Hello,

We rent cleaning machines to roof and facade contractors and want to add a hose-fed spraying drone: a battery multicopter that washes roofs, solar panels and walls with liquid from a pump on the ground. We plan on 100 a year. Hirers land them badly, hose them down and pack them in a hurry.

Our pump gives 18 L/min at 10 bar, and 25 bar when the flow is shut off. The ground hose joins the drone by a G3/8 thread. We stock spray tips with a 15 mm flange and want to keep them. One pass should wet a strip 2 m wide from half a metre away, with the jets set by hand anywhere from straight down to straight ahead.

In work it must take off below 25 kg, including the hose it lifts. Drives and hose point must also cope with 15 kg hanging from it. We want 40 minutes in the air without hose and spray gear. If one motor or propeller fails at 25 kg, it must still come down under control. The pilot must be able to stop the rotors even when the autopilot hangs. Allow for landings at 3 g with one side touching first, wet weather, and -5 to 30 °C.

Over the turning rotors it may measure 1.8 m in width and in length. For the van it must pack down until the body fits a space 850 long, 700 wide and 700 mm high. One person does this with one hand tool, and must not be able to put a rotor back in the wrong place or upside down.

Build cost should stay under €12,000 with batteries. The maker is a light-alloy machine shop. It can't laminate composites, and we won't pay for hard mould tools at this volume.

Regards,
Fleet purchasing

## Design

**1. What the hose asks of the lift**

I budget 20 kg for the drone with packs and spray gear. Adding up the pieces gives an estimate nearer 22.6 kg, still to be weighed, so I size the drives for 22.6 + 15 = 37.6 kg, or 369 N. Normal work is 25 kg, or 245 N.

**2. Two rotors on each of four arms**

- One rotor per arm is lighter, but one failure leaves a corner without lift.
- Eight rotors on eight arms survive a failure. With 660 mm propellers, though, the motor circle must be at least 330 / sin 22.5° = 862 mm in radius, which makes the machine over 2.2 m wide.
- Coaxial pairs at x and y ±480 span 2 × (480 + 330) = 1,620 mm.

At 25 kg each corner needs 245 / 4 = 61 N. One rotor gives 65 N at its peak, so a pair that loses one can just hold its corner.

**3. Direct drive and four packs**

Eight rotors give 8 × 65 = 520 N, or 1.4 times the heaviest case. Torque follows thrust: 2.5 N m at 65 N becomes 2.5 × 46 / 65 = 1.8 N m with the full load, against 1.9 rated. The propeller sits on the motor bell, so there is no gearing to wear. Two 6901 bearings guide the shaft and a circlip takes its pull.

Four 22.2 V, 17 Ah packs hold 1,510 Wh. They work in pairs of 44.4 V, and a third pair would add 4.1 kg, most of the 5 kg that the budget leaves for hose. The two pairs are joined by ideal diodes, so neither can charge the other. Hover draws 81 A at 25 kg and about 150 A fully loaded. That is 38 A per arm, against a 60 A fuse and a 75 A plug.

**4. Stock aluminium carries the arms**

Carbon tubes would be stiffer, but this shop can't make them and the cost aim leaves little room to buy them in. Drawn 6061 tube, 35 × 1, does the job. Both rotors at peak lift a pod with 130 N. At the tube's inner end that makes 130 × 330 mm = 43 N m on a section modulus of 883 mm³, or 49 MPa, against a yield of 240 MPa. The cable slot lies in the side of the tube, near the neutral axis.

The frame is two laser-cut plates 50 mm apart with milled root brackets between them, so arm bending becomes pull and push in the plates.

**5. Arms that fit only one way**

A hinged arm needs no plug, but it can't be swapped quickly after a crash. These arms pull out. A spigot enters a sleeve 57 mm deep and a slit collar takes up the play. A thumb screw through collar, sleeve and spigot is the second catch.

A 5 mm cross pin lies 2, 5, 8 or 11 mm above the axis, at a different height in each root. The spigots are notched to suit. With only two heights, diagonally opposite arms could change places: they would fly the same, but their lamps would point the wrong way. In a wrong root, pin and notch lie at least 3 mm apart in height, and with the arm inverted at least 4 mm, against 2.6 mm for half the notch. The arm then stops more than 11 mm short, and the thumb screw finds no hole.

**6. Electronics above, packs below**

The space between the plates is closed by side walls and end panels, with silicone in the seams. Two 3 mm vents in its floor stay open for the barometer and as drains. Packs slide in below it from the right, each in its own lane between the posts, onto blind-mate plugs. A foam-lined door with three thumb screws holds them.

Each pod lid carries a motor outside and its speed controller inside, so the downwash cools both. A soft pad, squeezed from 2 to 1.3 mm, takes up the scatter of the printed bridge that presses on the controller.

**7. Legs for a one-sided landing**

At 25 kg and 3 g on one skid, two legs share 736 N. The rear one stands nearer the rotor centre and may take two thirds of it, 490 N. The legs splay 21° over 430 mm, a lever of 154 mm, so the moment is 76 N m. A 28 × 1 tube has a section modulus of 553 mm³ and sees 137 MPa in bending, well below the 240 MPa yield of 6061-T6. Pinned cross tubes tie the skids together.

**8. A cranked lance**

A bar under the body would have to spray forward beneath the rotor discs, which reach 810 mm ahead. The lance carries the bar to 670 mm ahead. A level lance would leave its axis 126 mm below the plane of the lower blades. A 30° knee brings that to 292 mm.

The hose hangs from an eye 32 mm behind the rotor centre. Its 15 kg tips the drone by 147 N × 0.032 m = 4.7 N m, which is trimmed by shifting 5 N of thrust from the front rotors to the rear ones.

**9. One turning bar for all jets**

Half a metre away, a 110° tip covers 2 × 500 × tan 55° = 1.43 m. Two tips 440 mm apart reach 1.87 m. Three would put one in the middle, where the bar is held and fed. Four reach 2.75 m and share 18 L/min at 4.5 each.

The bar turns in two split clamps once their four wing nuts are eased; lock nuts would need tools for this. An acetal block with two O-rings feeds it in the middle at any angle, and since the bar runs right through, pressure doesn't push it sideways. Stops limit it to 30° aft and 90° ahead, so that no jet points at a rotor.

**10. A stop that bypasses the autopilot**

The stop button on the tail and a switched output of the receiver open the four arm switches directly. The button closes its contact to stop, so a broken lead doesn't drop the drone. The price is that a broken lead also disables the button, and with a bare contact this would go unnoticed. A 10 kΩ resistor across the contact lets the power board notice it and bar the next start. The receiver takes its 5 V through the autopilot, so its switch works when the autopilot hangs, but not when that has no supply. Without supply the autopilot sends no throttle signals either, and the speed controllers are set to stop the rotors by themselves then, which needs a test on the ground.

**How the shop makes it**

- Plates, walls, cheeks and fork plate: laser-cut sheet. The lower plate is 6061, soft enough for clinch standoffs.
- Arms, legs, skids and lance: sawn drawn tube.
- Brackets, pods, lids, leg posts and clamps: milled 6061. Sleeves and spigots: turned.
- End panels, tees and docks: sintered PA12, which needs no mould.
- Canopy: 1.5 mm ASA, vacuum-formed over one plug, with 4° of draft.
- Wetted blocks and nozzle bodies: acetal, which doesn't corrode in water. Bleach and strong acids attack it, so the buyer must name the liquids.
- Bought: motors, propellers, controllers, packs, plugs, compression tees and hose fittings.

**Cables and hose**

- Each arm has a braided loom from a squeeze-latch plug at its root. It enters the tube through a grommet.
- Pack leads rise through grommets filled with silicone.
- A 12 × 9 hose runs inside the lance. Its collet at the inlet stays within reach, so the hose comes out with the drop tube.

**Order of assembly**

1. Lower plate with upper guides, posts, standoffs, arm roots, docks and power board.
2. Belly plate with rail, aerials and lower guides; then the upper plate and avionics.
3. Nose, tail, legs, skids and cross tubes.
4. Arms, each with pod and both drives.
5. Inlet block, lance and spray bar.
6. Canopy, side cover and propellers; packs and door last. With the packs in first, the propellers would be screwed to live motors.

For service, a damaged arm is exchanged whole. With its bridge off, a controller comes away and the motor screws lie open.

**Check against the brief**

- 25 kg in work: to be tested by weighing. The 20 kg budget leaves 5 kg for hose, the 22.6 kg estimate only 2.4 kg, so I must ask the buyer how many metres it lifts and what they weigh when full.
- 15 kg hanging load: to be tested. Thrust is 1.4 times the weight on paper, but the lower rotors work in the wash of the upper ones, and the hose eye pulls on a belly plate only 2 mm thick, stiffened by the lance rail. The plate's bending must be worked out, and so must the heat of the motors, which run just 0.1 N m under their rating.
- 40 minutes without spray gear: missed. At 19 kg, hover takes 3,600 × (19/25)^1.5 = 2,385 W, so the packs are flat after 38 minutes with no reserve. A heavier build shortens this, to 31 minutes at 22.6 - 1 = 21.6 kg. Cells with 1,930 Wh plus a reserve at today's pack weight and size must be found, and each pack must still give 150 / 2 = 75 A fully loaded.
- One rotor lost at 25 kg: to be tested. 65 N against 61 N leaves almost nothing for control. The autopilot must therefore be set to shift lift to the other diagonal: 2 × 50 + 2 × 72.5 = 245 N leaves the lone rotor 15 N.
- Rotor stop when the autopilot hangs: met by the wiring; the power board's switches are still to be tested.
- 3 g on one side: met for the leg tubes under upright load, 137 against 240 MPa. A skid that scrapes sideways can bend them further, which must be worked out; skids, printed tees and posts to be tested.
- Wet use, -5 to 30 °C: to be tested. The battery bay is only splash-proof, which isn't enough for hosing down: its door and side cover need jet-tight seals, and the vents above the bay need baffles.
- 1.8 m over the rotors: met, 1.62 m each way.
- Van space: met, 756 × 600 × 635 mm.
- One hand tool: met. A 4 mm hex key frees the arms, and fingers do the rest.
- No rotor upside down, none in the wrong place: met by the key pins, which lie at a different height in each root.
- 18 L/min at 10 bar: to be tested. The tips pass 4 × 4.5 L/min only with all 10 bar at the tips, so the losses in the hoses must be worked out and larger tips chosen to suit. 25 bar: missed. The bar tube sees only 2.5 × 9 / (2 × 1.5) = 7.5 MPa, but the bought tees and hose fittings are rated at exactly 25 bar, and 12 × 9 polyamide hose is often rated lower. All three must be rated for 25 bar at 30 °C, which may add weight.
- G3/8 inlet and 15 mm tips: met by the G3/8 port in the inlet block, which holds a quick-coupling plug, and by the nozzle cap's 16.5 mm bore.
- Jets from down to ahead: range met, setting by hand alone met by the wing nuts. At 0.3 N m beyond the drag of its nylon insert, each pulls with 0.3 / (0.2 × 0.004) = 375 N, so the two clamps hold the bar with about 2 × 2 × 750 × 0.15 × 0.006 = 2.7 N m. Four nozzles of some 20 g, 50 mm off the axis, turn it with 4 × 0.02 × 9.81 × 0.05 = 0.04 N m. The grip still needs a test.
- 2 m strip: 2.75 m on paper, to be tested, since the bar lies 140 mm behind the front edge of the discs, in their downwash.
- €12,000: not costed. Stock tube and sheet, printed panels and the formed canopy serve it, but parts and hours must be priced before release.
- No laminating or hard moulds: met, the only mould is the canopy's forming plug. Whether the shop has the hours for 100 a year isn't worked out yet.

One more weak spot: I estimate the arm's first bending mode at 35 Hz, below the hover speed of about 52 Hz. The rotors pass through it on every start, so this needs a test.

**Not yet in the model that follows**

- Needed for release: water parts, cells, jet-tight seals for door and side cover, vent baffles.

design.py (build123d, millimetres) builds the pieces and their assembly, and ends with product, the parts list, where each made piece names the folder of its shop programs. Its other words: bodies: what moves as one, the first standing still; joins: how the copies of a body hold; joints: a tree, each at 0 in the pose drawn; holds_by: the pair that keeps a setting, or hand, or load; stops: copies that meet at the end of a range; order: each copy with the way it comes from, and how far; show: about six seconds of the product at work; carries: the load of its use; yearly: how many are made in a year; spec: the ratings, loads, sizes and flows of such a product; drives: what moves each axis; tools: tool points with their payload; balances: it walks, flies, swims or balances; harnesses: wires and cables with their ends, holds and runs, cut to length. Part 1 of 4:

FILE: design.py
"""Hose-fed spraying drone: four plug-in arms, eight coaxial rotors, skids, and a lance with a four-nozzle bar. The nose points to -y."""
from functools import cache
from math import cos, hypot, radians, sin, tan

from build123d import *


# Threads and fits
G14, G38 = 13.16, 16.66  # pipe threads G1/4 and G3/8, ISO 228
PITCH = {2: 0.4, 3: 0.5, 4: 0.7, 5: 0.8, 6: 1, 8: 0.75, 16: 1, 18: 1.5, G14: 1.337, G38: 1.337}
CORE = {2: 1.6, 3: 2.5, 4: 3.3, 5: 4.2, 6: 5, 8: 7.25, 18: 16.5, G14: 11.8, G38: 15.25}
CLEAR = {2: 2.4, 3: 3.4, 4: 4.5, 5: 5.5, 6: 6.6}
RUN_OUT = 3  # pitches drilled past a blind thread
PILOT, SMALL_PILOT = 2.3, 1.7  # for tapping screws 2.9 and 2.2
PIN_D, PIN_HOLE, PIN_CLEAR = 5, 4.98, 5.1
BOND, SLIP, LEAD_IN = 0.2, 0.04, 0.5
TUBE_PLAY, PRINT_PLAY = 0.2, 0.3  # of machined and of printed seats for drawn tube

ARM_Z, FRAME_H, PLATE_T = 532.5, 50, 1.5
LOWER_T = 2  # the lower plate takes the bending of the leg posts
FLOOR_Z, CEILING_Z = ARM_Z - FRAME_H / 2, ARM_Z + FRAME_H / 2
UNDER_Z, TOP_Z = FLOOR_Z - LOWER_T, CEILING_Z + PLATE_T
BODY_X, BODY_Y = 161, 160
BELLY_Z, BELLY_T = 410, 2
KEEL_Z = BELLY_Z - BELLY_T
BAY_H = UNDER_Z - BELLY_Z
STANDOFF_D = 6
STANDOFF_SPOTS = [(sx * x, sy * y) for x, y in ((145, 58), (40, 140)) for sx in (-1, 1) for sy in (-1, 1)]
WALL_X, WALL_L, WALL_T, WALL_TAB, WALL_TAB_Y = 151, 239, 1, 16, 58

# Arms: stations are measured from the centre along the diagonal
ARM_ANGLES = (225, 315, 45, 135)
ARM_NAMES = ("front left", "front right", "rear right", "rear left")
ARM_R, ARM_D, TUBE_WALL = 679, 35, 1
ROOT_U, ROOT_L, ROOT_W, ROOT_PIN_X = 234, 52, 44, -7
ROOT_SPOTS = [(x, y) for x in (-45, -7) for y in (-17, 17)]
SLEEVE_D, SLEEVE_L, SLEEVE_SEAT_D, SLEEVE_SEAT_L, SLEEVE_RELIEF_D = 40, 112, 38, 40, 35.4
ROOT_BORE, ROOT_CHANNEL_H = SLEEVE_SEAT_D + BOND / 2, 3.5
SLIT_W, SLEEVE_SLIT_L, SAW_W = 3, 42, 1.5
JOINT_U, KEY_U, CATCH_U, CATCH_HOLE = ROOT_U + SLEEVE_L, 298, 330, 4.2
KEY_RISE = {"FL": 2, "FR": 5, "RR": 8, "RL": 11}  # by the corner, in the order of ARM_NAMES: an arm seats only upright, and only in its own root
SPIGOT_L, SPIGOT_FLANGE, SPIGOT_FLANGE_D, SPIGOT_TAIL, SPIGOT_BORE, SPIGOT_RELIEF_D = 57, 3, 39, 32, 30, 31.5
SPIGOT_PIN_X = SPIGOT_FLANGE + SPIGOT_TAIL / 2  # this pin clocks the spigot in the tube while the glue sets
ARM_COLLAR = dict(bore=SLEEVE_D + SLIP, outer=46, length=29, lug_w=16, screw=5, screw_z=-26, boss=25.5)
TUBE_U = JOINT_U + SPIGOT_FLANGE
PORT_U, PORT_L, PORT_W = 404, 38, 18
SOCKET_U, SOCKET_V, SOCKET_W, SOCKET_H, SOCKET_L, SOCKET_FLANGE, SOCKET_SCREW_Z = 226, 34, 14, 32, 14, 3, 20.5
PLUG_L, PLUG_PLAY, BOOT_L = 15, 0.1, 20
LATCH_X, LATCH_W, LATCH_BARB = -6, 5, 0.6
HOUSING_EDGE = [(179, 22), (SOCKET_U, 22), (SOCKET_U, 45), (179, 55)]
HOUSING_SPOT = (198, 45.5)

# Motor pods
POD_D, POD_BORE, POD_H, POD_WAY_D = 92, 88, 48, 32
POD_SEAT, POD_BOSS, POD_BOSS_W, POD_NECK, POD_NECK_D, POD_SLIT_L = 45, 55, 42, 82, 40, 34
POD_LUG_X, POD_LUG_Y, POD_LUG_H, POD_KEY_X = -76, 26, 10, -50.5
TUBE_L = ARM_R - POD_SEAT - TUBE_U
LAMP_ANGLE = 45
LID_T, LID_SKIRT, LID_PAD, LID_PAD_D, LID_SCREW_Z = 2, 7, 1.5, 48, 3.8
LID_SKIRT_D, SINK_D = POD_BORE - 0.1, 9
LID_ANGLES = (0, 120, 240)
LID_CORD, LID_SEAL_SEAT = 1, 1.4  # an O-ring 88 x 1 in the chamfered mouth of the pod
LEAD_SLOT = (8, 31)
ESC, ESC_X, HEAT_PAD, HEAT_GAP = (48, 26, 11), 6, (36, 24, 2), 1.3  # the squeezed pad takes up the scatter of the printed bridge
ESC_Z = -LID_PAD - HEAT_GAP
BRIDGE_PITCH, BRIDGE_W, BRIDGE_T, BRIDGE_FOOT = 40, 8, 3, 3

# Motors and propellers
MOTOR_D, MOTOR_H, MOTOR_HUB_H, MOTOR_CIRCLE, SHAFT_D = 94, 28, 36, 36, 12
STATOR_D, STATOR_BORE, STATOR_H, STATOR_Z, TEETH, POLES, AIR_GAP = 83, 54, 12, 9.5, 24, 28, 0.5
FLUX_RING_D, MAGNET_T, MAGNET_W = 91, 1.5, 7.5  # the steel ring behind the magnets carries their flux
BEARING_D, BEARING_W, BEARING_Z = 24, 6, (3, 17)  # 6901
CIRCLIP_T, CIRCLIP_W, CIRCLIP_GROOVE_D, CIRCLIP_GROOVE_W = 1, 1.8, 11.5, 1.1  # DIN 471, 12 x 1
HUB_D, HUB_H, HUB_CIRCLE, HUB_PILOT, HUB_PLATE_D, HUB_PLATE_T = 32, 9, 20, 10, 29, 2
BLADE = [  # radius, chord, leading edge, pitch angle, thickness
    (9, 22, 11, 0, 7), (30, 26, 13, 10, 7), (55, 43, 18, 20, 6), (85, 62, 23, 19, 5), (120, 65, 25, 15, 4.5),
    (170, 60, 24, 11, 4), (230, 49, 20, 9, 3), (285, 37, 15, 7, 2.4), (318, 27, 11, 6, 2), (330, 14, 4, 6, 1.2)]
BLADE_ANGLES = (-36, -34, 59, 54, -52, -52, 40, 42)  # upper, then lower rotor of each arm
SPINS = (1, -1, -1, 1, 1, -1, -1, 1)  # 1 is counter-clockwise from above

# Landing gear
SKID_X, SKID_Y, SKID_D, SKID_WALL, SKID_L = 284, -33, 16, 1.5, 740
CAP_D, CAP_L, CAP_DEPTH = 32, 40, 32
SKID_Z = CAP_D / 2
TUBE_D, LEG_SPLAY, LEG_PITCH, CROSS_PITCH = 28, 21, 190, 480
PLUG_D = TUBE_D - 2 * TUBE_WALL - BOND  # of the ends that slide into such a tube
LEG_YS = (SKID_Y - LEG_PITCH / 2, SKID_Y + LEG_PITCH / 2)
LEG_REACH, LEG_START, CROSS_START = 430, 32, 26
LEG_SLEEVE_D, LEG_SLEEVE_IN, LEG_SLEEVE_OUT, LEG_LIP, LEG_LIP_D, LEG_SLIT_L = 31, 34, 37, 2, 24, 28
LEG_L = LEG_REACH + LEG_SLEEVE_IN - LEG_LIP - LEG_START
CROSS_L = 2 * (SKID_X - CROSS_START)
LEG_COLLAR = dict(bore=LEG_SLEEVE_D + SLIP, outer=39, length=12, lug_w=14, screw=4, screw_z=-22, boss=0)
TEE_D, TEE_BOLT_Z, TEE_GRIP, TEE_WASHER_T = 22, 16, 10, 0.5
TEE_BORE = SKID_D + 0.1  # close, so that the bolt's force reaches the skid through the stiff jaws
CROSS_SOCKET_D = 32
FOOT_D, FOOT_H, CROSS_RISE, CROSS_PIN_Z, CROSS_PIN_HOLE, CROSS_TUBE_HOLE = 16, 5, 6, 58, 5.2, 6
POST_X, POST_W, POST_T, POST_PAD_H = 100, 48, 35, 3
POST_MOUTH = (SKID_X - LEG_REACH * sin(radians(LEG_SPLAY)) - POST_X, 0, SKID_Z + LEG_REACH * cos(radians(LEG_SPLAY)) - BELLY_Z)
POST_TOP_SPOTS, POST_FOOT_SPOTS = [(29, -7), (29, 7)], [(5.5, -10), (5.5, 10)]
TAIL_POST, TAIL_POST_Y = 10, 138
DOOR_X = POST_X + POST_W
TAIL_POST_X = DOOR_X - TAIL_POST / 2
WELL_X, WELL_PLATE = 113, (39, 18, 1)  # the belly is notched round the legs, and small plates wall the notches off
WELL_SIDES = [(y + e * POST_T / 2, e) for y in LEG_YS for e in (-1, 1)][1:]
BELLY_EDGE = [(86, -BODY_Y), (WELL_X, -155), *[(x, y) for y, e in WELL_SIDES for x in (WELL_X, DOOR_X)[::e]], (DOOR_X, 141.5), (124, 155), (86, BODY_Y)]

# Covers
SEAL_T, CANOPY_T, CANOPY_X, CANOPY_Y, CANOPY_CORNER, DRAFT = 1.5, 1.5, 160, 158, 123, 4
SEAL_SHEET, WASHER_T, SQUEEZED = 2.4, 1, 0.85
RIM_Z = TOP_Z + SEAL_T
CANOPY = [  # y, crown, half width of the raised panel, crease x and height, heights of valley, rail and shoulder
    (-160, 28, 49, 102, 20, 15, 17, 13), (-120, 42, 54, 98, 34, 22, 26, 18), (-80, 51, 58, 88, 44, 29, 34, 21),
    (-40, 58, 61, 81, 50, 36, 42, 23), (0, 61, 64, 79, 53, 42, 49, 24), (40, 61, 67, 81, 53, 45, 53, 24),
    (80, 58, 69, 85, 50, 46, 54, 23), (120, 52, 71, 90, 45, 43, 51, 20), (160, 35, 72, 94, 28, 26, 32, 14)]
CANOPY_STRIP, CANOPY_RAIL = 23, 128
LUG_Y, LUG_W, LUG_L, LUG_H, LUG_SCREW_Z = 66, 18, 10, 12, 7
ANTENNA_Y, PLINTH_D, PLINTH_H, ANTENNA_D, ANTENNA_CIRCLE, ANTENNA_GASKET_T, ANTENNA_HOLE = -88, 66, 56.5, 80, 54, 1, 12
PANEL_X, PANEL_T, PANEL_GAP, PANEL_TAB = 87, 2, 0.3, (66, 12)
NOSE_WING, TAIL_WING = [(116, 2), (116, 14.2)], [(125, 2), (147.7, 15), (147.7, 17)]
CAMERA_Z, CAMERA_W, CAMERA_L, LENS_D = 483, 22, 16, 14
STOP_THREAD, STOP_BOSS_D, STOP_BOSS_H, STOP_SEAT_T, STOP_BACK = 16, 30, 11, 4, 23
DOOR_Z, DOOR_T, DOOR_BEND_R, DOOR_FLANGE, DOOR_FOAM, DOOR_GAP = 458, 1.2, 1.5, 10, 4, 2.8
DOOR_END, DOOR_SCREW_YS = TAIL_POST_Y + TAIL_POST / 2, (*LEG_YS, TAIL_POST_Y)
DOOR_TOP, DOOR_BOTTOM = UNDER_Z - 0.5 - DOOR_Z, KEEL_Z - 0.5 - DOOR_T - DOOR_Z

# Batteries and electronics. Each pack has a straight lane of its own between the posts, from the right door to its dock
PACK, PACK_YS, PACK_GROOVE, PACK_PLAY, HANDLE = (230, 49, 85), (-84, -33, 18, 106), 5, 0.5, (16, 75, 9)
GUIDE_W, GUIDE_H, GUIDE_L, GUIDE_PITCH = 8, 10, 250, 220
GUIDE_X, PACK_Z = (GUIDE_L - PACK[0]) / 2, BELLY_Z + GUIDE_H - PACK_GROOVE
DOCK_T, DOCK_LEG, DOCK_PITCH, DOCK_PLUG_Z = 8, 9, 33, 32
DOCK_NOSE, DOCK_FLANGE, DOCK_LEAD_X, DOCK_LEAD_Z = (14, 22, 12), 3, -19, 10
CONTACT_D, CONTACT_PITCH, CONTACT_OUT = 7, 10, 12
RISER_D, RISER_BORE, EYELET_D, EYELET_BORE = 19, 15, 10, 7
EYELETS = [(0, -132), (-20, 142), (20, 142)]  # the leads of the camera and of each radio's aerials
VENT_D, VENTS = 3, [(s * POST_X, LEG_YS[1]) for s in (-1, 1)]  # static ports of the barometer, and drains, over the empty lane between the packs
AERIAL_XS, AERIAL_Y, AERIAL_HOLE, AERIAL_STUD, AERIAL_L = (95, 30), 146, 6.5, 9, 80
BOARD_W, BOARD_L, BOARD_T, BOARD_RISE, BOARD_CORNER, BOARD_MARGIN = 150, 184, 2, 4, 6, 7
BOARD_Z = FLOOR_Z + BOARD_RISE
BOARD_SPOTS = [(sx * (BOARD_W / 2 - BOARD_MARGIN), sy * (BOARD_L / 2 - BOARD_MARGIN)) for sx in (-1, 1) for sy in (-1, 1)]
VOLTS, HOVER_AMPS = 44.4, 81  # at 25 kg
LOADED_AMPS, PHASE_AMPS = 150, 22  # in hover with the full 15 kg
BOARD_PAD, BOARD_PADS = (80, 24, 4.5), [(-41, 0, 90), (-15, 0, 90), (29, -64, 0), (5, 64, 0)]  # lead the board's heat into the lower plate
TERMINAL_W, TERMINAL_H, TERMINAL_HOLE, CABLE_LUG_T = 10, 6.5, 5.3, 1.5
TERMINAL_PINS, TERMINAL_PIN_HOLE = [(4.43 * i, 4.43 * j) for i in (-1, 0, 1) for j in (-1, 0, 1) if i or j], 1.85
PACK_TERMINALS = [(-66, 20 * k - 70) for k in range(8)]
PACK_NETS = ("GND", "LINK_A", "LINK_A", "STRING_A", "STRING_B", "LINK_B", "LINK_B", "GND")
ARM_OUTLETS, ARM_TERMINAL, ARM_RETURN = [((4, -40), -90), ((54, -40), -90), ((30, 40), 90), ((-20, 40), 90)], (43, 0), (43, -22)
FEED_TIE, TIE_SLOT, TIE_PITCH = (145, 34), (5, 2.5), 9
DECK, DECK_Y, DAMPER_H = (160, 116, 2), 42, 14  # 165 g on 4 x 0.7 N/mm: 21 Hz, under half the rotor speed
DECK_Z = TOP_Z + DAMPER_H + DECK[2]
DAMPER_SPOTS = [(x, y) for x in (-72, 72) for y in (-50, 50)]
CONTROLLER, CONTROLLER_SPOTS = (54, 90, 16), [(x, y) for x in (-20, 20) for y in (-34, 34)]
RADIO, RADIO_X, RADIO_Y = (28, 40, 12), 58, 62
REGULATOR, REGULATOR_X, REGULATOR_Y, REGULATOR_PITCH = (26, 44, 13), 104, -34, 30

# Spray tool
LANCE_Z, LANCE_END_Y, KNEE_Y, KNEE_ANGLE, KNEE_GAP, DROP_L = 340, -66, -382, 30, 5, 333
RAIL_W, RAIL_H, RAIL_T, RAIL_FROM, RAIL_TO = 25, 20, 2, -156, 60
RAIL_BOLT_YS, EYE_Y = (-132, -98, -46, 52), 32
HANGER_YS, HANGER_W, HANGER_T, HANGER_EARS, HANGER_PIN_Z, SADDLE_L = (-152, -80), 88, 12, 72, 56, 26
HANGER_POCKET = 9.5
CLAMP_W, CLAMP_H, CLAMP_L, CLAMP_PITCH, CLAMP_GAP = 46, 17, 10, 37, 0.5
KNEE_STATIONS, TIP_STATIONS, CHEEK_T, FORK_T = (16, 54), (32, 52), 2, 2
SWIVEL_W, SWIVEL_BACK, SWIVEL_FRONT, SWIVEL_GROOVE_D, SWIVEL_GROOVE_W, BLOCK_SPIGOT, FEED_D = 26.6, 22, 12, 17, 10, 14, 9
RING_D, RING_W, RING_LEAD_IN, SHIM_T = 15.2, 2.7, 0.3, 0.5  # seats of the O-rings 12 x 2
INLET_Y, INLET_W, INLET_FRONT, INLET_BACK, INLET_DOWN, INLET_BOLT_YS, INLET_RING_T = -4, 30, 20, 14, 26, (-12, 6), 1.5
BAR_D, BAR_WALL, BAR_PORT, NOZZLE_PITCH = 12, 1.5, 6, 440
SWIVEL_BORE = BAR_D + 0.2
BAR_CLAMP_X, BAR_CLAMP_L, BAR_CAP_H = 27.5, 13, 15
BAR_COLLAR = dict(bore=BAR_D + SLIP, outer=20, length=7, lug_w=14, screw=3, screw_z=-14, boss=0, ear=(158, 19.7))
BAR_COLLAR_X = BAR_CLAMP_X - (BAR_CLAMP_L + BAR_COLLAR["length"]) / 2 - 0.1
AIM_RANGE, BAR_COLLAR_ANGLE = (-30, 90), 169  # ear and lugs meet the fork plate, so that the jets never point at the rotors
BAR_TIP_D, BAR_TIP_L = 10.8, 1.5  # lead-in for O-rings and bite rings
FITTING_L, FITTING_STOP, FITTING_GRIP_D, BRANCH_L, PORT_RING_T = 70, 12, BAR_D - 0.08, 21, 1
UNION_D, UNION_L, UNION_THREAD, UNION_MOUTH, BITE_END = 23, 20, 18, 28, 32  # compression ends for tube 12, M18 x 1.5
BAR_L = NOZZLE_PITCH - 2 * FITTING_STOP
NOZZLE_L, NOZZLE_STEM, NOZZLE_THREAD, NOZZLE_BORE, NOZZLE_CAP_D, NOZZLE_CAP_L, NOZZLE_CAP_T = 29, 10, 18, 7, 23, 20, 2.5
TIP_D, TIP_FLANGE_D, TIP_FLANGE, STRAINER_FLANGE = 12, 15, 2.5, 2.5  # the usual 15 mm flanged spray tip
STRAINER_D, STRAINER_L, CHAMBER_D, CHAMBER_L = 10, 20, 12.5, 23  # the usual tip strainer, with 44 mm2 free round it
HOSE_FITTING_L = 20

UP, DOWN = (0, 0, 1), (0, 0, -1)
ABOVE, BELOW = (Align.CENTER, Align.CENTER, Align.MIN), (Align.CENTER, Align.CENTER, Align.MAX)
FLIP = Rot(180, 0, 0)


def polar(radius, angle):
    return radius * cos(radians(angle)), radius * sin(radians(angle))


def facing(at, out):
    """A place whose z points along out."""
    return Plane(origin=at, z_dir=out).location


def spot(place, x=0, y=0, z=0):
    return [round(v, 3) for v in (place * Pos(x, y, z)).position]


def way(place, x=0, y=0, z=0):
    return [round(v, 5) for v in ((place * Pos(x, y, z)).position - place.position).normalized()]


def both_sides(half):
    """An outline from its right half."""
    return [*half, *[(-x, y) for x, y in reversed(half) if x]]


# Holes: mouth, way in, diameter, depth
ROOT_TAPS = [((x, y, s * FRAME_H / 2), (0, 0, -s), 4, 7.6) for x, y in ROOT_SPOTS for s in (1, -1)]
ROOT_PIN_HOLE = [((ROOT_PIN_X, 0, FRAME_H / 2), DOWN, PIN_HOLE, FRAME_H)]
SLEEVE_KEY_HOLE = {root: [((KEY_U - ROOT_U, SLEEVE_D / 2, z), (0, -1, 0), PIN_HOLE, SLEEVE_D + 1)] for root, z in KEY_RISE.items()}
SLEEVE_HOLES = [((ROOT_PIN_X, 0, SLEEVE_SEAT_D / 2), DOWN, PIN_CLEAR, SLEEVE_D), ((CATCH_U - ROOT_U, 0, SLEEVE_D / 2), DOWN, CATCH_HOLE, 5)]
SPIGOT_CATCH_HOLE = [((CATCH_U - JOINT_U, 0, ARM_D / 2), DOWN, CATCH_HOLE, 5)]
SPIGOT_PIN_HOLE = [((SPIGOT_PIN_X, ARM_D / 2, 0), (0, -1, 0), PIN_HOLE, ARM_D)]
TUBE_KEY_HOLES = [((ARM_R + POD_KEY_X - TUBE_U, 0, ARM_D / 2), DOWN, CATCH_HOLE, ARM_D + 1),
                  ((SPIGOT_PIN_X - SPIGOT_FLANGE, ARM_D / 2, 0), (0, -1, 0), PIN_CLEAR, ARM_D + 1)]
CROSS_HOLES = [((0, TUBE_D / 2, z), (0, -1, 0), CROSS_TUBE_HOLE, TUBE_D + 1) for z in (CROSS_PIN_Z - CROSS_START, CROSS_L + CROSS_START - CROSS_PIN_Z)]
GUIDE_HOLES = [((s * GUIDE_PITCH / 2, 0, GUIDE_H / 2), DOWN, PILOT, GUIDE_H + 1) for s in (-1, 1)]
STANDOFF_TAPS = [((0, 0, FRAME_H), DOWN, 3, 8), ((0, 0, 0), UP, 3, 8)]
POD_WALL_HOLES = [((*polar(POD_D / 2, a), s * (POD_H / 2 - LID_SCREW_Z)), (*polar(-1, a), 0), CLEAR[3], 4) for s in (1, -1) for a in LID_ANGLES]
POD_LAMP_TAP = [((*polar(POD_D / 2, LAMP_ANGLE), 0), (*polar(-1, LAMP_ANGLE), 0), 8, 4)]
POD_KEY_TAP = [((POD_KEY_X, 0, POD_BOSS_W / 2), DOWN, 4, 5)]
POD_LUG_HOLES = [((POD_LUG_X, s * POD_LUG_Y, POD_LUG_H / 2), DOWN, CLEAR[3], POD_LUG_H) for s in (-1, 1)]
LID_TAPS = [((*polar(POD_BORE / 2, a), -LID_SCREW_Z), (*polar(-1, a), 0), 3, 7.5) for a in LID_ANGLES]
LID_BRIDGE_TAPS = [((0, s * BRIDGE_PITCH / 2, -LID_PAD), UP, 3, LID_PAD + LID_T) for s in (-1, 1)]
MOTOR_SPOTS = [polar(MOTOR_CIRCLE / 2, a) for a in (45, 135, 225, 315)]
HUB_SPOTS = [polar(HUB_CIRCLE / 2, a) for a in (45, 135, 225, 315)]
POST_TOP_TAPS = [((x, y, BAY_H), DOWN, 4, 8) for x, y in POST_TOP_SPOTS]
POST_TAPS = [*[((x, y, 0), UP, 4, 8) for x, y in POST_FOOT_SPOTS], ((POST_W, 0, DOOR_Z - BELLY_Z), (-1, 0, 0), 4, 10)]
TAIL_POST_TAPS = [((0, 0, BAY_H), DOWN, 4, 8), ((0, 0, 0), UP, 4, 8)]
TAIL_POST_DOOR_TAP = [((TAIL_POST / 2, 0, DOOR_Z - BELLY_Z), (-1, 0, 0), 4, TAIL_POST)]
WALL_NORMAL = Vector(cos(radians(DRAFT)), 0, sin(radians(DRAFT)))
LUG_MOUTH = Vector(-LUG_SCREW_Z * tan(radians(DRAFT)), 0, LUG_SCREW_Z)
LUG_FOOT = (4 - LUG_W, 0, 0)
LUG_SIDE_TAP, LUG_FOOT_TAP = [(LUG_MOUTH, -WALL_NORMAL, 3, 8)], [(LUG_FOOT, UP, 3, LUG_H)]
ANTENNA_SPOTS = [polar(ANTENNA_CIRCLE / 2, a) for a in (90, 210, 330)]
BAR_HOLES = [((0, BAR_D / 2, BAR_L / 2), (0, -1, 0), BAR_PORT, BAR_D + 1)]
HANGER_TAPS = [((s * CLAMP_PITCH / 2, -SADDLE_L / 2 - 1, -CLAMP_GAP), DOWN, 4, 10) for s in (-1, 1)]
HANGER_PIN_TAP = [((11 - HANGER_EARS / 2, HANGER_T / 2, HANGER_PIN_Z), (1, 0, 0), 5, 13)]
HANGER_PIN_HOLES = [((HANGER_EARS / 2, HANGER_T / 2, HANGER_PIN_Z), (-1, 0, 0), PIN_CLEAR, 26),
                    ((-HANGER_EARS / 2, HANGER_T / 2, HANGER_PIN_Z), (1, 0, 0), PIN_CLEAR, 11)]
HOSE_TAP = [((0, -BLOCK_SPIGOT, 0), (0, 1, 0), G14, 11)]
INLET_PORTS = [((0, 0, -INLET_DOWN), UP, G38, 12), ((0, -INLET_FRONT, 0), (0, 1, 0), G14, 11)]
INLET_FEEDS = [((0, 0, -INLET_DOWN), UP, FEED_D, INLET_DOWN + 7), ((0, -INLET_FRONT, 0), (0, 1, 0), FEED_D, INLET_FRONT + 6)]
INLET_BOLT_HOLES = [((RAIL_W / 2, y, HANGER_PIN_Z), (-1, 0, 0), CLEAR[4], RAIL_W + 1) for y in INLET_BOLT_YS]

# Frames of the limbs
ARMS = [Pos(0, 0, ARM_Z) * Rot(0, 0, a) for a in ARM_ANGLES]
ROOTS = [arm * Rot(180 * (k % 2), 0, 0) for k, arm in enumerate(ARMS)]  # +y is the side of the plug
PODS = [arm * Pos(ARM_R, 0, 0) * Rot(180 * (k in (1, 2)), 0, 0) for k, arm in enumerate(ARMS)]  # +y is the side of the lamp
ARM_COLLARS = [arm * Pos(CATCH_U, 0, 0) * Rot(0, 0, 180 * (k % 2)) * Rot(90, 0, 0) for k, arm in enumerate(ARMS)]
LIDS = [arm * Pos(ARM_R, 0, 0) * Rot(a, 0, 0) * Pos(0, 0, POD_H / 2) for arm in ARMS for a in (0, 180)]
MOTORS = [lid * Pos(0, 0, LID_T) for lid in LIDS]
ROTORS = [Pos(motor.position) * Rot(0, 0, a) * Rot(180 * (k % 2), 0, 0) for k, (motor, a) in enumerate(zip(MOTORS, BLADE_ANGLES))]
PROPS = [rotor * Pos(0, 0, MOTOR_HUB_H + HUB_H / 2) * Rot(180 * (k % 2), 0, 0) for k, rotor in enumerate(ROTORS)]
SIDES = ((-1, Rot(0, 0, 180)), (1, Rot(0, 0, 0)))
POSTS = [Pos(s * POST_X, y, BELLY_Z) * turn for s, turn in SIDES for y in LEG_YS]
TAIL_POSTS = [Pos(s * TAIL_POST_X, TAIL_POST_Y, BELLY_Z) * turn for s, turn in SIDES]
LEGS = [Pos(s * SKID_X, y, SKID_Z) * turn * Rot(0, -LEG_SPLAY, 0) for s, turn in SIDES for y in LEG_YS]
LEG_COLLARS = [leg * Pos(0, 0, LEG_REACH - LEG_SLEEVE_OUT + 1 + LEG_COLLAR["length"] / 2) * Rot(0, 90, 0) for leg in LEGS]
CROSSES = [Pos(s * SKID_X, SKID_Y + e * CROSS_PITCH / 2, SKID_Z) * turn * Rot(0, -90, 0) for e in (-1, 1) for s, turn in SIDES]
DOORS = [Plane((s * (DOOR_X + DOOR_GAP), 0, DOOR_Z), x_dir=(0, s, 0), z_dir=(s, 0, 0)).location for s in (-1, 1)]
LUGS = [Pos(s * (CANOPY_X - CANOPY_T + SEAL_T * tan(radians(DRAFT))), e * LUG_Y, TOP_Z) * turn for s, turn in SIDES for e in (-1, 1)]
CANOPY_SCREWS = [lug * facing(LUG_MOUTH + WALL_NORMAL * CANOPY_T, WALL_NORMAL) for lug in LUGS]
CANOPY_HOLES = [*[(p.position - Vector(0, 0, RIM_Z), way(p, z=-1), CLEAR[3], 4) for p in CANOPY_SCREWS],
                *[((x, ANTENNA_Y + y, PLINTH_H), DOWN, CLEAR[3], 4) for x, y in ANTENNA_SPOTS], ((0, ANTENNA_Y, PLINTH_H), DOWN, ANTENNA_HOLE, 4)]
PLINTH = Pos(0, ANTENNA_Y, RIM_Z + PLINTH_H)
SATELLITE = PLINTH * Pos(0, 0, ANTENNA_GASKET_T)
NOSE, TAIL = Pos(0, -BODY_Y, KEEL_Z), Rot(0, 0, 180) * Pos(0, -BODY_Y, KEEL_Z)
CAMERA = Pos(0, -BODY_Y, CAMERA_Z)
BUTTON = facing((0, BODY_Y + STOP_BOSS_H, ARM_Z), (0, 1, 0))
PACKS = [Pos(0, y, PACK_Z) for y in PACK_YS]
DOCKS = [Pos(-PACK[0] / 2, y, BELLY_Z) for y in PACK_YS]
DOCK_PLUGS = [dock * Pos(0, 0, DOCK_PLUG_Z) for dock in DOCKS]
RISERS = [spot(dock, DOCK_LEAD_X)[:2] for dock in DOCKS]
AERIALS = [Pos(s * x, AERIAL_Y, KEEL_Z) * Rot(0, 0, a) for s in (-1, 1) for x, a in zip(AERIAL_XS, (90 - 90 * s, 90))]  # of each pair, one leans outward and one aft
FEED_TIES = [Pos(*spot(root, *FEED_TIE)[:2]) * Rot(0, 0, a) for root, a in zip(ROOTS, ARM_ANGLES)]
AUTOPILOT = Pos(0, DECK_Y, DECK_Z)
RECEIVER, VIDEO = Pos(-RADIO_X, RADIO_Y, DECK_Z), Pos(RADIO_X, RADIO_Y, DECK_Z)
REGULATORS = [Pos(s * REGULATOR_X, REGULATOR_Y, TOP_Z) for s in (-1, 1)]
HANGERS = [Pos(0, y, LANCE_Z) for y in HANGER_YS]
INLET, KNEE = Pos(0, INLET_Y, LANCE_Z), Pos(0, KNEE_Y, LANCE_Z)
DROP = KNEE * Rot(KNEE_ANGLE, 0, 0)
TIP = DROP * Pos(0, -DROP_L, 0)
SWIVEL = TIP * Pos(0, SWIVEL_BACK, 0) * Rot(0, 0, 180)
HOSE_SEATS = [INLET * Pos(0, -INLET_FRONT, 0), SWIVEL * Pos(0, -BLOCK_SPIGOT, 0)]
HOSE_PORTS = [seat * Pos(0, -PORT_RING_T, 0) for seat in HOSE_SEATS]
COUPLING = INLET * Pos(0, 0, -INLET_DOWN - INLET_RING_T) * FLIP
KNEE_CLAMPS = [frame * Pos(0, e * y, 0) * Rot(0, 90, 0) for frame, e in ((KNEE, 1), (DROP, -1)) for y in KNEE_STATIONS]
TIP_CLAMPS = [TIP * Pos(0, y, 0) for y in TIP_STATIONS]
BAR_CLAMPS = [TIP * Pos(s * BAR_CLAMP_X, 0, 0) * Rot(0, 0, 90) for s in (-1, 1)]
BOLT_XS = (-CLAMP_PITCH / 2, CLAMP_PITCH / 2)
BAR = Pos(TIP.position)
BAR_COLLARS = [BAR * Pos(s * BAR_COLLAR_X, 0, 0) * Rot(BAR_COLLAR_ANGLE, 0, 0) for s in (-1, 1)]
TEES = [BAR * Pos((k - 1.5) * NOZZLE_PITCH, 0, 0) for k in range(4)]
NOZZLE_ENDS = [tee * Pos(0, 0, -BRANCH_L - PORT_RING_T - NOZZLE_L) for tee in TEES]
LANCE_L, DROP_TUBE_L = LANCE_END_Y - KNEE_Y - KNEE_GAP, DROP_L - SWIVEL_BACK - KNEE_GAP

# Screw patterns of the plates
BRACKET_SPOTS = [spot(arm, ROOT_U + x, y)[:2] for arm in ARMS for x, y in ROOT_SPOTS]
HOUSING_SPOTS = [spot(root, *HOUSING_SPOT)[:2] for root in ROOTS]
POST_HEAD_SPOTS = [*[spot(post, *p)[:2] for post in POSTS for p in POST_TOP_SPOTS], *[spot(post)[:2] for post in TAIL_POSTS]]
POST_BASE_SPOTS = [*[spot(post, *p)[:2] for post in POSTS for p in POST_FOOT_SPOTS], *[spot(post)[:2] for post in TAIL_POSTS]]
PANEL_SPOTS = [spot(panel, s * PANEL_TAB[0], PANEL_TAB[1])[:2] for panel in (NOSE, TAIL) for s in (-1, 1)]
GUIDE_SPOTS = [(GUIDE_X + s * GUIDE_PITCH / 2, y) for y in PACK_YS for s in (-1, 1)]
DOCK_SPOTS = [spot(dock, -DOCK_T / 2, s * DOCK_PITCH / 2)[:2] for dock in DOCKS for s in (-1, 1)]
LUG_SPOTS = [spot(lug, *LUG_FOOT)[:2] for lug in LUGS]
DECK_SPOTS = [(x, DECK_Y + y) for x, y in DAMPER_SPOTS]
REGULATOR_SPOTS = [spot(place, 0, e * REGULATOR_PITCH / 2)[:2] for place in REGULATORS for e in (-1, 1)]
ARM_TERMINALS = [spot(Pos(*at) * Rot(0, 0, angle), *p)[:2] for at, angle in ARM_OUTLETS for p in (ARM_TERMINAL, ARM_RETURN)]
TERMINALS = [Pos(x, y, BOARD_Z + BOARD_T) for x, y in PACK_TERMINALS + ARM_TERMINALS]
CLINCH_HOLE = 4.2

# Sockets of the bought electronics: mouth, way out, pins
PORT_Z = 8
CONTROLLER_PORTS = {
    "gps": ((-18, -45, PORT_Z), (0, -1, 0), 6), "pwm": ((0, -45, PORT_Z), (0, -1, 0), 10), "adc": ((18, -45, PORT_Z), (0, -1, 0), 7),
    "power1": ((-27, -30, PORT_Z), (-1, 0, 0), 6), "power2": ((27, -30, PORT_Z), (1, 0, 0), 6),
    "rc": ((-27, -14, PORT_Z), (-1, 0, 0), 4), "link": ((27, -14, PORT_Z), (1, 0, 0), 4)}
RECEIVER_PORTS = {"data": ((0, -20, 6), (0, -1, 0), 4), "kill": ((7, 20, 5), (0, 1, 0), 3)}
VIDEO_PORTS = {"data": ((-7, -20, 6), (0, -1, 0), 4), "camera": ((7, -20, 6), (0, -1, 0), 3)}
AERIAL_SOCKETS = [(x, 15, RADIO[2] + 1) for x in (-6, 6)]  # U.FL


# Features that many pieces share
def drilled(holes):
    """Plain holes, and threads that run right through."""
    for at, along, d, depth in holes:
        with Locations(facing(Vector(at) - Vector(along) * 0.3, along)):
            Cylinder(d / 2, depth + 0.3, align=ABOVE, mode=Mode.SUBTRACT)


def tapped(holes):
    """Blind threads, with the core hole below them."""
    drilled(holes)
    drilled([(at, along, CORE[d], depth + RUN_OUT * PITCH[d]) for at, along, d, depth in holes])


def pierced(spots, d):
    with Locations(*[tuple(p) for p in spots]):
        Circle(d / 2, mode=Mode.SUBTRACT)


def windows(spots, w, h, r=6):
    with Locations(*[tuple(p) for p in spots]):
        RectangleRounded(w, h, r, mode=Mode.SUBTRACT)


def outline(points, radius=0):
    """A face through the points, with all corners rounded."""
    area = sum(a[0] * b[1] - b[0] * a[1] for a, b in zip(points, [*points[1:], points[0]]))
    with BuildSketch() as sketch:
        Polygon(*[tuple(p) for p in (points if area > 0 else points[::-1])], align=None)
        if radius:
            fillet(sketch.vertices(), radius)
    return sketch.sketch


def turned(profile, axis=Axis.Z, mode=Mode.ADD):
    """Revolves a profile of (diameter, station) about the axis."""
    plane = Plane.XZ if axis == Axis.Z else Plane.XY
    revolve(plane * outline([(s, d / 2) if axis == Axis.X else (d / 2, s) for d, s in profile]), axis, mode=mode)


def tube(d, length, wall=TUBE_WALL):
    with BuildPart() as part:
        with BuildSketch():
            Circle(d / 2)
            Circle(d / 2 - wall, mode=Mode.SUBTRACT)
        extrude(amount=length)
    return part.part


# Centre frame
def main_plate_sketch():
    """What the upper and lower plates share: ears over the arm roots, screw holes and the slots of the side walls."""
    side, (u, v) = ROOT_W / 2, HOUSING_EDGE[3]
    ear = [(BODY_X * 2 ** 0.5 - side, -side), (ROOT_U, -side), (ROOT_U, side), *HOUSING_EDGE[1:], (u, BODY_Y * 2 ** 0.5 - u)]
    with BuildSketch() as sketch:
        add(outline([spot(root, *p)[:2] for k, root in enumerate(ROOTS) for p in (ear[::-1] if k % 2 else ear)], 2))
        pierced(BRACKET_SPOTS, CLEAR[4])
        pierced(STANDOFF_SPOTS + HOUSING_SPOTS, CLEAR[3])
        with GridLocations(2 * WALL_X + WALL_T, 2 * WALL_TAB_Y, 2, 2):
            Rectangle(WALL_T + 0.5, WALL_TAB + 0.4, mode=Mode.SUBTRACT)
    return sketch.sketch


def make_lower_plate():
    """The floor of the electronics bay. Its grommets and tie slots are filled with silicone once the wires are in; the two vents stay open."""
    with BuildPart() as part:
        with BuildSketch():
            add(main_plate_sketch())
            pierced(POST_HEAD_SPOTS, CLEAR[4])
            pierced(GUIDE_SPOTS + DOCK_SPOTS, CLEAR[3])
            pierced(BOARD_SPOTS, CLINCH_HOLE)
            pierced(RISERS, RISER_D)
            pierced(EYELETS, EYELET_D)
            pierced(VENTS, VENT_D)
            with Locations(*FEED_TIES), GridLocations(0, TIE_PITCH, 1, 2):  # bridges for cable ties
                SlotOverall(*TIE_SLOT, mode=Mode.SUBTRACT)
        extrude(amount=LOWER_T)
    return part.part


def make_upper_plate():
    with BuildPart() as part:
        with BuildSketch():
            add(main_plate_sketch())
            pierced(PANEL_SPOTS + LUG_SPOTS + DECK_SPOTS + REGULATOR_SPOTS, CLEAR[3])
            windows([(0, -58)], 150, 76, 14)  # access to the board
            windows([(0, 42)], 124, 84, 14)
            windows([(0, -134)], 30, 20)  # camera lead
            windows([(0, 117)], 56, 30, 10)
        extrude(amount=PLATE_T)
    return part.part


def make_belly_plate():
    with BuildPart() as part:
        with BuildSketch():
            add(outline(both_sides(BELLY_EDGE), 3))
            pierced(POST_BASE_SPOTS + [(0, y) for y in RAIL_BOLT_YS], CLEAR[4])
            pierced(PANEL_SPOTS + GUIDE_SPOTS + DOCK_SPOTS, CLEAR[3])
            pierced([spot(aerial)[:2] for aerial in AERIALS], AERIAL_HOLE)
            pierced([(0, EYE_Y)], CLEAR[6])
        extrude(amount=BELLY_T)
    return part.part


def make_side_wall():
    with BuildPart() as part:
        with BuildSketch():
            Rectangle(WALL_L, FRAME_H - 0.2)
            with GridLocations(2 * WALL_TAB_Y, 0, 2, 1):
                Rectangle(WALL_TAB, FRAME_H + 2 * PLATE_T - 0.4)
        extrude(amount=WALL_T)
    return part.part


def make_standoff():
    with BuildPart() as part:
        Cylinder(STANDOFF_D / 2, FRAME_H, align=ABOVE)
        tapped(STANDOFF_TAPS)
    return part.part


def make_root_bracket():
    with BuildPart() as part:
        with BuildSketch(Plane.YZ):
            RectangleRounded(ROOT_W, FRAME_H, 1.5)
            Circle(ROOT_BORE / 2, mode=Mode.SUBTRACT)
        extrude(amount=-ROOT_L)
        chamfer(part.faces().sort_by(Axis.X)[-1].inner_wires()[0].edges(), LEAD_IN)
        with BuildSketch(Plane.XY.offset(FRAME_H / 2), Plane.XY.offset(-FRAME_H / 2)):  # room for the heads of the post screws
            with Locations((-ROOT_L, 0)):
                RectangleRounded(76, 24, 6)
        extrude(amount=ROOT_CHANNEL_H, both=True, mode=Mode.SUBTRACT)
        with BuildSketch():  # and a way for their driver
            with Locations((-ROOT_L, 0)):
                RectangleRounded(22, 24, 6)
        extrude(amount=FRAME_H, both=True, mode=Mode.SUBTRACT)
        tapped(ROOT_TAPS)
        drilled(ROOT_PIN_HOLE)
    return part.part


def make_socket_housing():
    with BuildPart() as part:
        extrude(outline([(u - SOCKET_U, v - SOCKET_V) for u, v in HOUSING_EDGE], 2), FRAME_H / 2, both=True)
        back = HOUSING_EDGE[3][0]
        with Locations(Pos(back - SOCKET_U, BODY_Y * 2 ** 0.5 - back - SOCKET_V) * Rot(0, 0, -45) * Pos(-3, -1)):  # a lip behind the rim of the end panel
            Box(16, 2, FRAME_H)
        with BuildSketch(Plane.YZ):
            RectangleRounded(SOCKET_W + 0.4, SOCKET_H + 0.4, 3)
        extrude(amount=-50, mode=Mode.SUBTRACT)
        with BuildSketch(Plane.YZ.offset(-10)):
            with Locations((-1.2, 0)):
                RectangleRounded(17.6, FRAME_H - 4, 2)
        extrude(amount=-50, mode=Mode.SUBTRACT)
        drilled([((HOUSING_SPOT[0] - SOCKET_U, HOUSING_SPOT[1] - SOCKET_V, s * FRAME_H / 2), (0, 0, -s), PILOT, 10) for s in (1, -1)])
        drilled([((0, 0, s * SOCKET_SCREW_Z), (-1, 0, 0), SMALL_PILOT, 11) for s in (1, -1)])
    return part.part


# Arms
SLEEVE_FIT_X = SLEEVE_L - SPIGOT_L - 1
SLEEVE_OUTSIDE = [(SLEEVE_SEAT_D - 1, -SLEEVE_SEAT_L), (SLEEVE_SEAT_D, LEAD_IN - SLEEVE_SEAT_L), (SLEEVE_SEAT_D, 0), (SLEEVE_D, 0),
                  (SLEEVE_D, SLEEVE_L - LEAD_IN), (SLEEVE_D - 1, SLEEVE_L)]
SLEEVE_INSIDE = [(ARM_D + 1, SLEEVE_L), (ARM_D, SLEEVE_L - LEAD_IN), (ARM_D, SLEEVE_FIT_X), (SLEEVE_RELIEF_D, SLEEVE_FIT_X - 1), (SLEEVE_RELIEF_D, -SLEEVE_SEAT_L)]


def arm_sleeve(root):
    with BuildPart() as part:
        turned(SLEEVE_OUTSIDE + SLEEVE_INSIDE, Axis.X)
        with BuildSketch(Plane.XZ):
            with Locations((SLEEVE_L, 0)):
                SlotOverall(2 * SLEEVE_SLIT_L, SLIT_W)
        extrude(amount=SLEEVE_D, both=True, mode=Mode.SUBTRACT)
        drilled(SLEEVE_KEY_HOLE[root] + SLEEVE_HOLES)
    return part.part


def make_arm_sleeve_fl():
    return arm_sleeve("FL")


def make_arm_sleeve_fr():
    return arm_sleeve("FR")


def make_arm_sleeve_rr():
    return arm_sleeve("RR")


def make_arm_sleeve_rl():
    return arm_sleeve("RL")


SPIGOT_TAIL_D, SPIGOT_END = ARM_D - 2 * TUBE_WALL - BOND, SPIGOT_FLANGE + SPIGOT_TAIL
SPIGOT_OUTSIDE = [(ARM_D - SLIP - 1, -SPIGOT_L), (ARM_D - SLIP, 1 - SPIGOT_L), (ARM_D - SLIP, 0), (SPIGOT_FLANGE_D, 0), (SPIGOT_FLANGE_D, SPIGOT_FLANGE),
                  (SPIGOT_TAIL_D, SPIGOT_FLANGE), (SPIGOT_TAIL_D, SPIGOT_END - 1), (SPIGOT_TAIL_D - 1, SPIGOT_END)]
SPIGOT_INSIDE = [(SPIGOT_BORE, SPIGOT_END), (SPIGOT_BORE, -3), (SPIGOT_RELIEF_D, -5), (SPIGOT_RELIEF_D, -SPIGOT_L)]
NOTCH_L, NOTCH_W = 13, PIN_D + 0.2


def arm_spigot(root):
    with BuildPart() as part:
        turned(SPIGOT_OUTSIDE + SPIGOT_INSIDE, Axis.X)
        with BuildSketch(Plane.XZ):  # the notches take the key pin; any other way round, the arm stands 11 mm out
            with Locations((-SPIGOT_L, KEY_RISE[root])):
                SlotOverall(2 * NOTCH_L, NOTCH_W)
        extrude(amount=ARM_D, both=True, mode=Mode.SUBTRACT)
        drilled(SPIGOT_CATCH_HOLE + SPIGOT_PIN_HOLE)
    return part.part


def make_arm_spigot_fl():
    return arm_spigot("FL")


def make_arm_spigot_fr():
    return arm_spigot("FR")


def make_arm_spigot_rr():
    return arm_spigot("RR")


def make_arm_spigot_rl():
    return arm_spigot("RL")


def collar_holes(lug_w, screw, screw_z, boss, **_):
    mouth, down = (0, lug_w / 2 + 5, screw_z), (0, -1, 0)
    return {"spot": [(mouth, down, max(8, 2 * screw - 0.5), 6)], "clear": [((0, lug_w / 2 - 1, screw_z), down, CLEAR[screw], lug_w / 2 - 1)],
            "taps": [((0, lug_w / 2 - 1, screw_z), down, screw, lug_w + 1), *[((0, boss, 0), down, 4, 8)] * bool(boss)]}


def collar(bore, outer, length, lug_w, screw, screw_z, boss, ear=None):
    """A slit clamp ring about x, with its lugs below. ear: the angle from the lugs to a stop ear, and its reach."""
    with BuildPart() as part:
        with BuildSketch(Plane.YZ) as ring:
            Circle(outer / 2)
            with Locations((0, screw_z + 5)):
                RectangleRounded(lug_w, 20, 2)
            if boss:
                with Locations((boss - 5, 0)):
                    RectangleRounded(10, lug_w, 1)
            if ear:
                with Locations(Rot(0, 0, ear[0] - 90)):
                    SlotOverall(ear[1], 5, align=(Align.MIN, Align.CENTER))
            fillet([v for v in ring.vertices() if abs(hypot(v.X, v.Y) - outer / 2) < 0.01 and abs(v.Y) > 1], 3.2)
            Circle(bore / 2, mode=Mode.SUBTRACT)
        extrude(amount=length / 2, both=True)
        chamfer([e for e in part.edges().filter_by(GeomType.CIRCLE) if abs(e.radius - bore / 2) < 0.01], LEAD_IN)
        Box(length, SAW_W, outer, align=BELOW, mode=Mode.SUBTRACT)
        for holes in collar_holes(lug_w, screw, screw_z, boss).values():
            drilled(holes)
    return part.part


def make_arm_collar():
    return collar(**ARM_COLLAR)


def make_arm_tube():
    with BuildPart() as part:
        add(tube(ARM_D, TUBE_L), rotation=(0, 90, 0))
        with BuildSketch(Plane.XZ):
            with Locations((PORT_U - TUBE_U, 0)):
                SlotOverall(PORT_L, PORT_W)
        extrude(amount=-ARM_D, mode=Mode.SUBTRACT)
        drilled(TUBE_KEY_HOLES)
    return part.part


def make_pod():
    side, lug = POD_BOSS_W / 2, POD_LUG_Y + 4
    with BuildPart() as part:
        with BuildSketch() as plan:
            Circle(POD_D / 2)
            Rectangle(POD_NECK, POD_BOSS_W, align=(Align.MAX, Align.CENTER))
            with Locations((POD_LUG_X, 0)):
                RectangleRounded(2 * (POD_NECK + POD_LUG_X), 2 * lug, 2)
            fillet([v for v in plan.vertices() if abs(abs(v.Y) - side) < 0.01 and v.X > 1 - POD_NECK], 6.5)
        extrude(amount=side, both=True)
        with BuildSketch(Plane.YZ.offset(-POD_BOSS), mode=Mode.PRIVATE) as neck:
            Circle(POD_NECK_D / 2)
            Rectangle(2 * lug + 2, POD_LUG_H)
            fillet([v for v in neck.vertices() if abs(v.X) < side and abs(v.Y) > 1], 4.2)
        with BuildSketch(Plane.YZ.offset(-POD_BOSS)):
            Rectangle(POD_D, POD_D)
            add(neck.sketch_local, mode=Mode.SUBTRACT)
        extrude(amount=-POD_NECK, mode=Mode.SUBTRACT)
        Cylinder(POD_D / 2, POD_H)
        mouth = [(POD_BORE, POD_H / 2 - LID_SEAL_SEAT), (POD_BORE + 2 * LID_SEAL_SEAT, POD_H / 2), (0, POD_H / 2)]
        turned([*mouth, *[(d, -z) for d, z in mouth[::-1]]], mode=Mode.SUBTRACT)
        turned([(0, -POD_NECK), (ARM_D + TUBE_PLAY + 1, -POD_NECK), (ARM_D + TUBE_PLAY, LEAD_IN - POD_NECK), (ARM_D + TUBE_PLAY, -POD_SEAT),
                (POD_WAY_D, -POD_SEAT), (POD_WAY_D, 0), (0, 0)], Axis.X, Mode.SUBTRACT)
        with Locations((-POD_NECK, 0, 0)):
            Box(2 * POD_SLIT_L, POD_D, SAW_W, mode=Mode.SUBTRACT)
        drilled(POD_WALL_HOLES + POD_LAMP_TAP + POD_KEY_TAP + POD_LUG_HOLES)
    return part.part

def make_pod_lid():
    skirt = LID_SKIRT_D / 2
    with BuildPart() as part:
        with BuildSketch(mode=Mode.PRIVATE) as room:
            Circle(skirt - 1.5)
            with PolarLocations(skirt - 1, len(LID_ANGLES)):
                RectangleRounded(12, 8, 1, mode=Mode.SUBTRACT)
            fillet([v for v in room.vertices() if hypot(v.X, v.Y) > skirt - 1.6], 3.1)
        Cylinder(skirt, LID_SKIRT, align=BELOW)
        chamfer(part.edges().sort_by(Axis.Z)[0], LEAD_IN)
        extrude(room.sketch, -LID_SKIRT, mode=Mode.SUBTRACT)
        Cylinder(POD_D / 2, LID_T, align=ABOVE)
        Cylinder(LID_PAD_D / 2, LID_PAD, align=BELOW)
        with Locations(*[facing((x, y, -LID_PAD), DOWN) for x, y in MOTOR_SPOTS]):
            CounterSinkHole(CLEAR[4] / 2, SINK_D / 2, depth=LID_PAD + LID_T, counter_sink_angle=90)
        with BuildSketch():
            with Locations(LEAD_SLOT):
                SlotOverall(17, 9)
        extrude(amount=LID_T, mode=Mode.SUBTRACT)
        drilled(LID_TAPS + LID_BRIDGE_TAPS)
    return part.part


def make_controller_bridge():
    """Presses a speed controller on its heat pad; with it off, the motor's screws lie open."""
    inner, height, foot = ESC[1] / 2 + PRINT_PLAY, HEAT_GAP + ESC[2], (BRIDGE_PITCH + BRIDGE_W) / 2
    half = [(inner, height), (inner, 0), (foot, 0), (foot, BRIDGE_FOOT), (inner + BRIDGE_T, BRIDGE_FOOT), (inner + BRIDGE_T, height + BRIDGE_T)]
    with BuildPart() as part:
        extrude(Plane.YZ * outline(both_sides(half), 0.8), BRIDGE_W / 2, both=True)
        drilled([((0, s * BRIDGE_PITCH / 2, 0), UP, CLEAR[3], BRIDGE_FOOT) for s in (-1, 1)])
    return part.part


def make_hub_plate():
    with BuildPart() as part:
        with BuildSketch():
            Circle(HUB_PLATE_D / 2)
            pierced(HUB_SPOTS, CLEAR[3])
            pierced([(0, 0)], 6)
        extrude(amount=HUB_PLATE_T)
    return part.part


# Landing gear
POST_POCKET_Z, POST_POCKET_H, POST_WALL, POST_WAIST, POST_RECESS, POST_BORE = 70, 35, 2, 16, 1.2, LEG_SLEEVE_D + BOND / 2
POST_EYES = [((x, POST_T / 2, z), (0, -1, 0), 9, POST_T) for x, z in ((28, 77), (34, 64))]


def make_leg_post():
    slope, (x, _, z) = tan(radians(LEG_SPLAY)), POST_MOUTH
    with BuildPart() as part:
        with BuildSketch(Plane.XZ) as side:
            add(outline([(0, 0), (x - z / slope, 0), (POST_W, z + (POST_W - x) * slope), (POST_W, BAY_H), (POST_WAIST, BAY_H), (POST_WAIST, 44), (0, 36)]))
            fillet([v for v in side.vertices() if v.X < 20 and 30 < v.Y < 50], 6.5)
        extrude(amount=POST_T / 2, both=True)
        with BuildSketch(Plane.XY.offset(BAY_H)):  # only a pad meets the plate, clear of the bracket's screw heads
            Rectangle(4 * POST_W, 2 * POST_T)
            windows([(24, 0)], 34, 26, 3)
        extrude(amount=-POST_PAD_H, mode=Mode.SUBTRACT)
        with BuildSketch(Plane.YZ):
            with Locations((0, POST_POCKET_Z)):
                RectangleRounded(POST_T - 2 * POST_WALL, POST_POCKET_H, 5.5)
        extrude(amount=POST_W - POST_WALL, mode=Mode.SUBTRACT)
        with BuildSketch(Plane.XZ.offset(POST_T / 2), Plane.XZ.offset(-POST_T / 2)):  # three-cornered recesses
            add(outline([(27, 50), (44.5, 19), (44.5, 50)], 2.6))
        extrude(amount=POST_RECESS, both=True, mode=Mode.SUBTRACT)
        with Locations(Pos(POST_MOUTH) * Rot(0, -LEG_SPLAY, 0)):
            Cylinder(POST_BORE / 2, 2 * LEG_SLEEVE_IN, mode=Mode.SUBTRACT)
        drilled(POST_TOP_TAPS + POST_EYES)
        tapped(POST_TAPS)
    return part.part


def make_tail_post():
    with BuildPart() as part:
        Box(TAIL_POST, TAIL_POST, BAY_H, align=ABOVE)
        tapped(TAIL_POST_TAPS)
        drilled(TAIL_POST_DOOR_TAP)
    return part.part


LEG_SLEEVE_OUTSIDE = [(LEG_SLEEVE_D - 0.6, -LEG_SLEEVE_OUT), (LEG_SLEEVE_D, 0.3 - LEG_SLEEVE_OUT), (LEG_SLEEVE_D, LEG_SLEEVE_IN - LEAD_IN), (LEG_SLEEVE_D - 1, LEG_SLEEVE_IN)]
LEG_SLEEVE_INSIDE = [(LEG_LIP_D, LEG_SLEEVE_IN), (LEG_LIP_D, LEG_SLEEVE_IN - LEG_LIP), (TUBE_D + TUBE_PLAY, LEG_SLEEVE_IN - LEG_LIP),
                     (TUBE_D + TUBE_PLAY, LEAD_IN - LEG_SLEEVE_OUT), (TUBE_D + TUBE_PLAY + 1, -LEG_SLEEVE_OUT)]


def make_leg_sleeve():
    with BuildPart() as part:
        turned(LEG_SLEEVE_OUTSIDE + LEG_SLEEVE_INSIDE)
        with BuildSketch(Plane.YZ):
            with Locations((0, -LEG_SLEEVE_OUT)):
                SlotOverall(2 * LEG_SLIT_L, SLIT_W, rotation=90)
        extrude(amount=-LEG_SLEEVE_D, mode=Mode.SUBTRACT)
    return part.part


def make_leg_collar():
    return collar(**LEG_COLLAR)


def make_leg():
    return tube(TUBE_D, LEG_L)


def make_skid():
    return tube(SKID_D, SKID_L, SKID_WALL)


def make_cross_tube():
    with BuildPart() as part:
        add(tube(TUBE_D, CROSS_L))
        drilled(CROSS_HOLES)
    return part.part


def tee(length, stem, rise=0):
    """A ring round the skid, blended into a round stem that lies rise off its axis; one bolt draws the slit between them shut."""
    with BuildPart() as part:
        Cylinder(TEE_D / 2, length, rotation=(90, 0, 0))
        chamfer(part.edges().filter_by(GeomType.CIRCLE), 1.2)
        with BuildPart(mode=Mode.PRIVATE) as shank:
            turned(stem)
        add(Pos(rise, 0, 0) * shank.part)
        for x, (d, z) in ((0, (19, 3)), (rise, stem[1])):
            with BuildSketch(Pos(x, 0, z)):
                Circle(d / 2)
        loft()
        Cylinder(TEE_BORE / 2, 2 * length, rotation=(90, 0, 0), mode=Mode.SUBTRACT)
        with Locations(*[facing((0, s * (length / 2 - LEAD_IN), 0), (0, s, 0)) for s in (-1, 1)]):  # lead-ins for the skid
            Cone(TEE_BORE / 2, TEE_BORE / 2 + LEAD_IN, LEAD_IN, align=ABOVE, mode=Mode.SUBTRACT)
        Box(SAW_W, 2 * length, 30, align=ABOVE, mode=Mode.SUBTRACT)
        drilled([((TUBE_D, 0, TEE_BOLT_Z), (-1, 0, 0), CLEAR[3], 2 * TUBE_D)])
        with Locations(*[facing((s * TEE_GRIP / 2, 0, TEE_BOLT_Z), (s, 0, 0)) for s in (-1, 1)]):
            Cylinder(4.5, TUBE_D, align=ABOVE, mode=Mode.SUBTRACT)
    return part.part


def make_leg_tee():
    plug = TUBE_D - 2 * TUBE_WALL - PRINT_PLAY
    return tee(46, [(0, 24), (TUBE_D, 24), (TUBE_D, LEG_START), (plug, LEG_START), (plug, 61), (plug - 2, 62), (19, 62), (19, 26), (0, 26)])


def make_cross_tee():
    bore, outer = TUBE_D + PRINT_PLAY, CROSS_SOCKET_D
    socket = [(0, 20), (outer, 20), (outer, 38), (outer - 1, 41), (outer - 1, 50), (outer, 53), (outer, 72), (bore + 1, 72), (bore, 71), (bore, CROSS_START), (0, CROSS_START)]
    with BuildPart() as part:
        add(tee(32, socket, CROSS_RISE))
        with Locations(facing((FOOT_H - SKID_Z - 1, 0, 0), (1, 0, 0))):  # a cup for the rubber foot
            Cylinder(FOOT_D / 2 + 1.5, 7.5, align=ABOVE)
            Cylinder((FOOT_D + PRINT_PLAY) / 2, 1, align=ABOVE, mode=Mode.SUBTRACT)
        drilled([((0, outer, 0), (0, -1, 0), TEE_BORE, 2 * outer), ((CROSS_RISE, outer, CROSS_PIN_Z), (0, -1, 0), CROSS_PIN_HOLE, 2 * outer)])
    return part.part
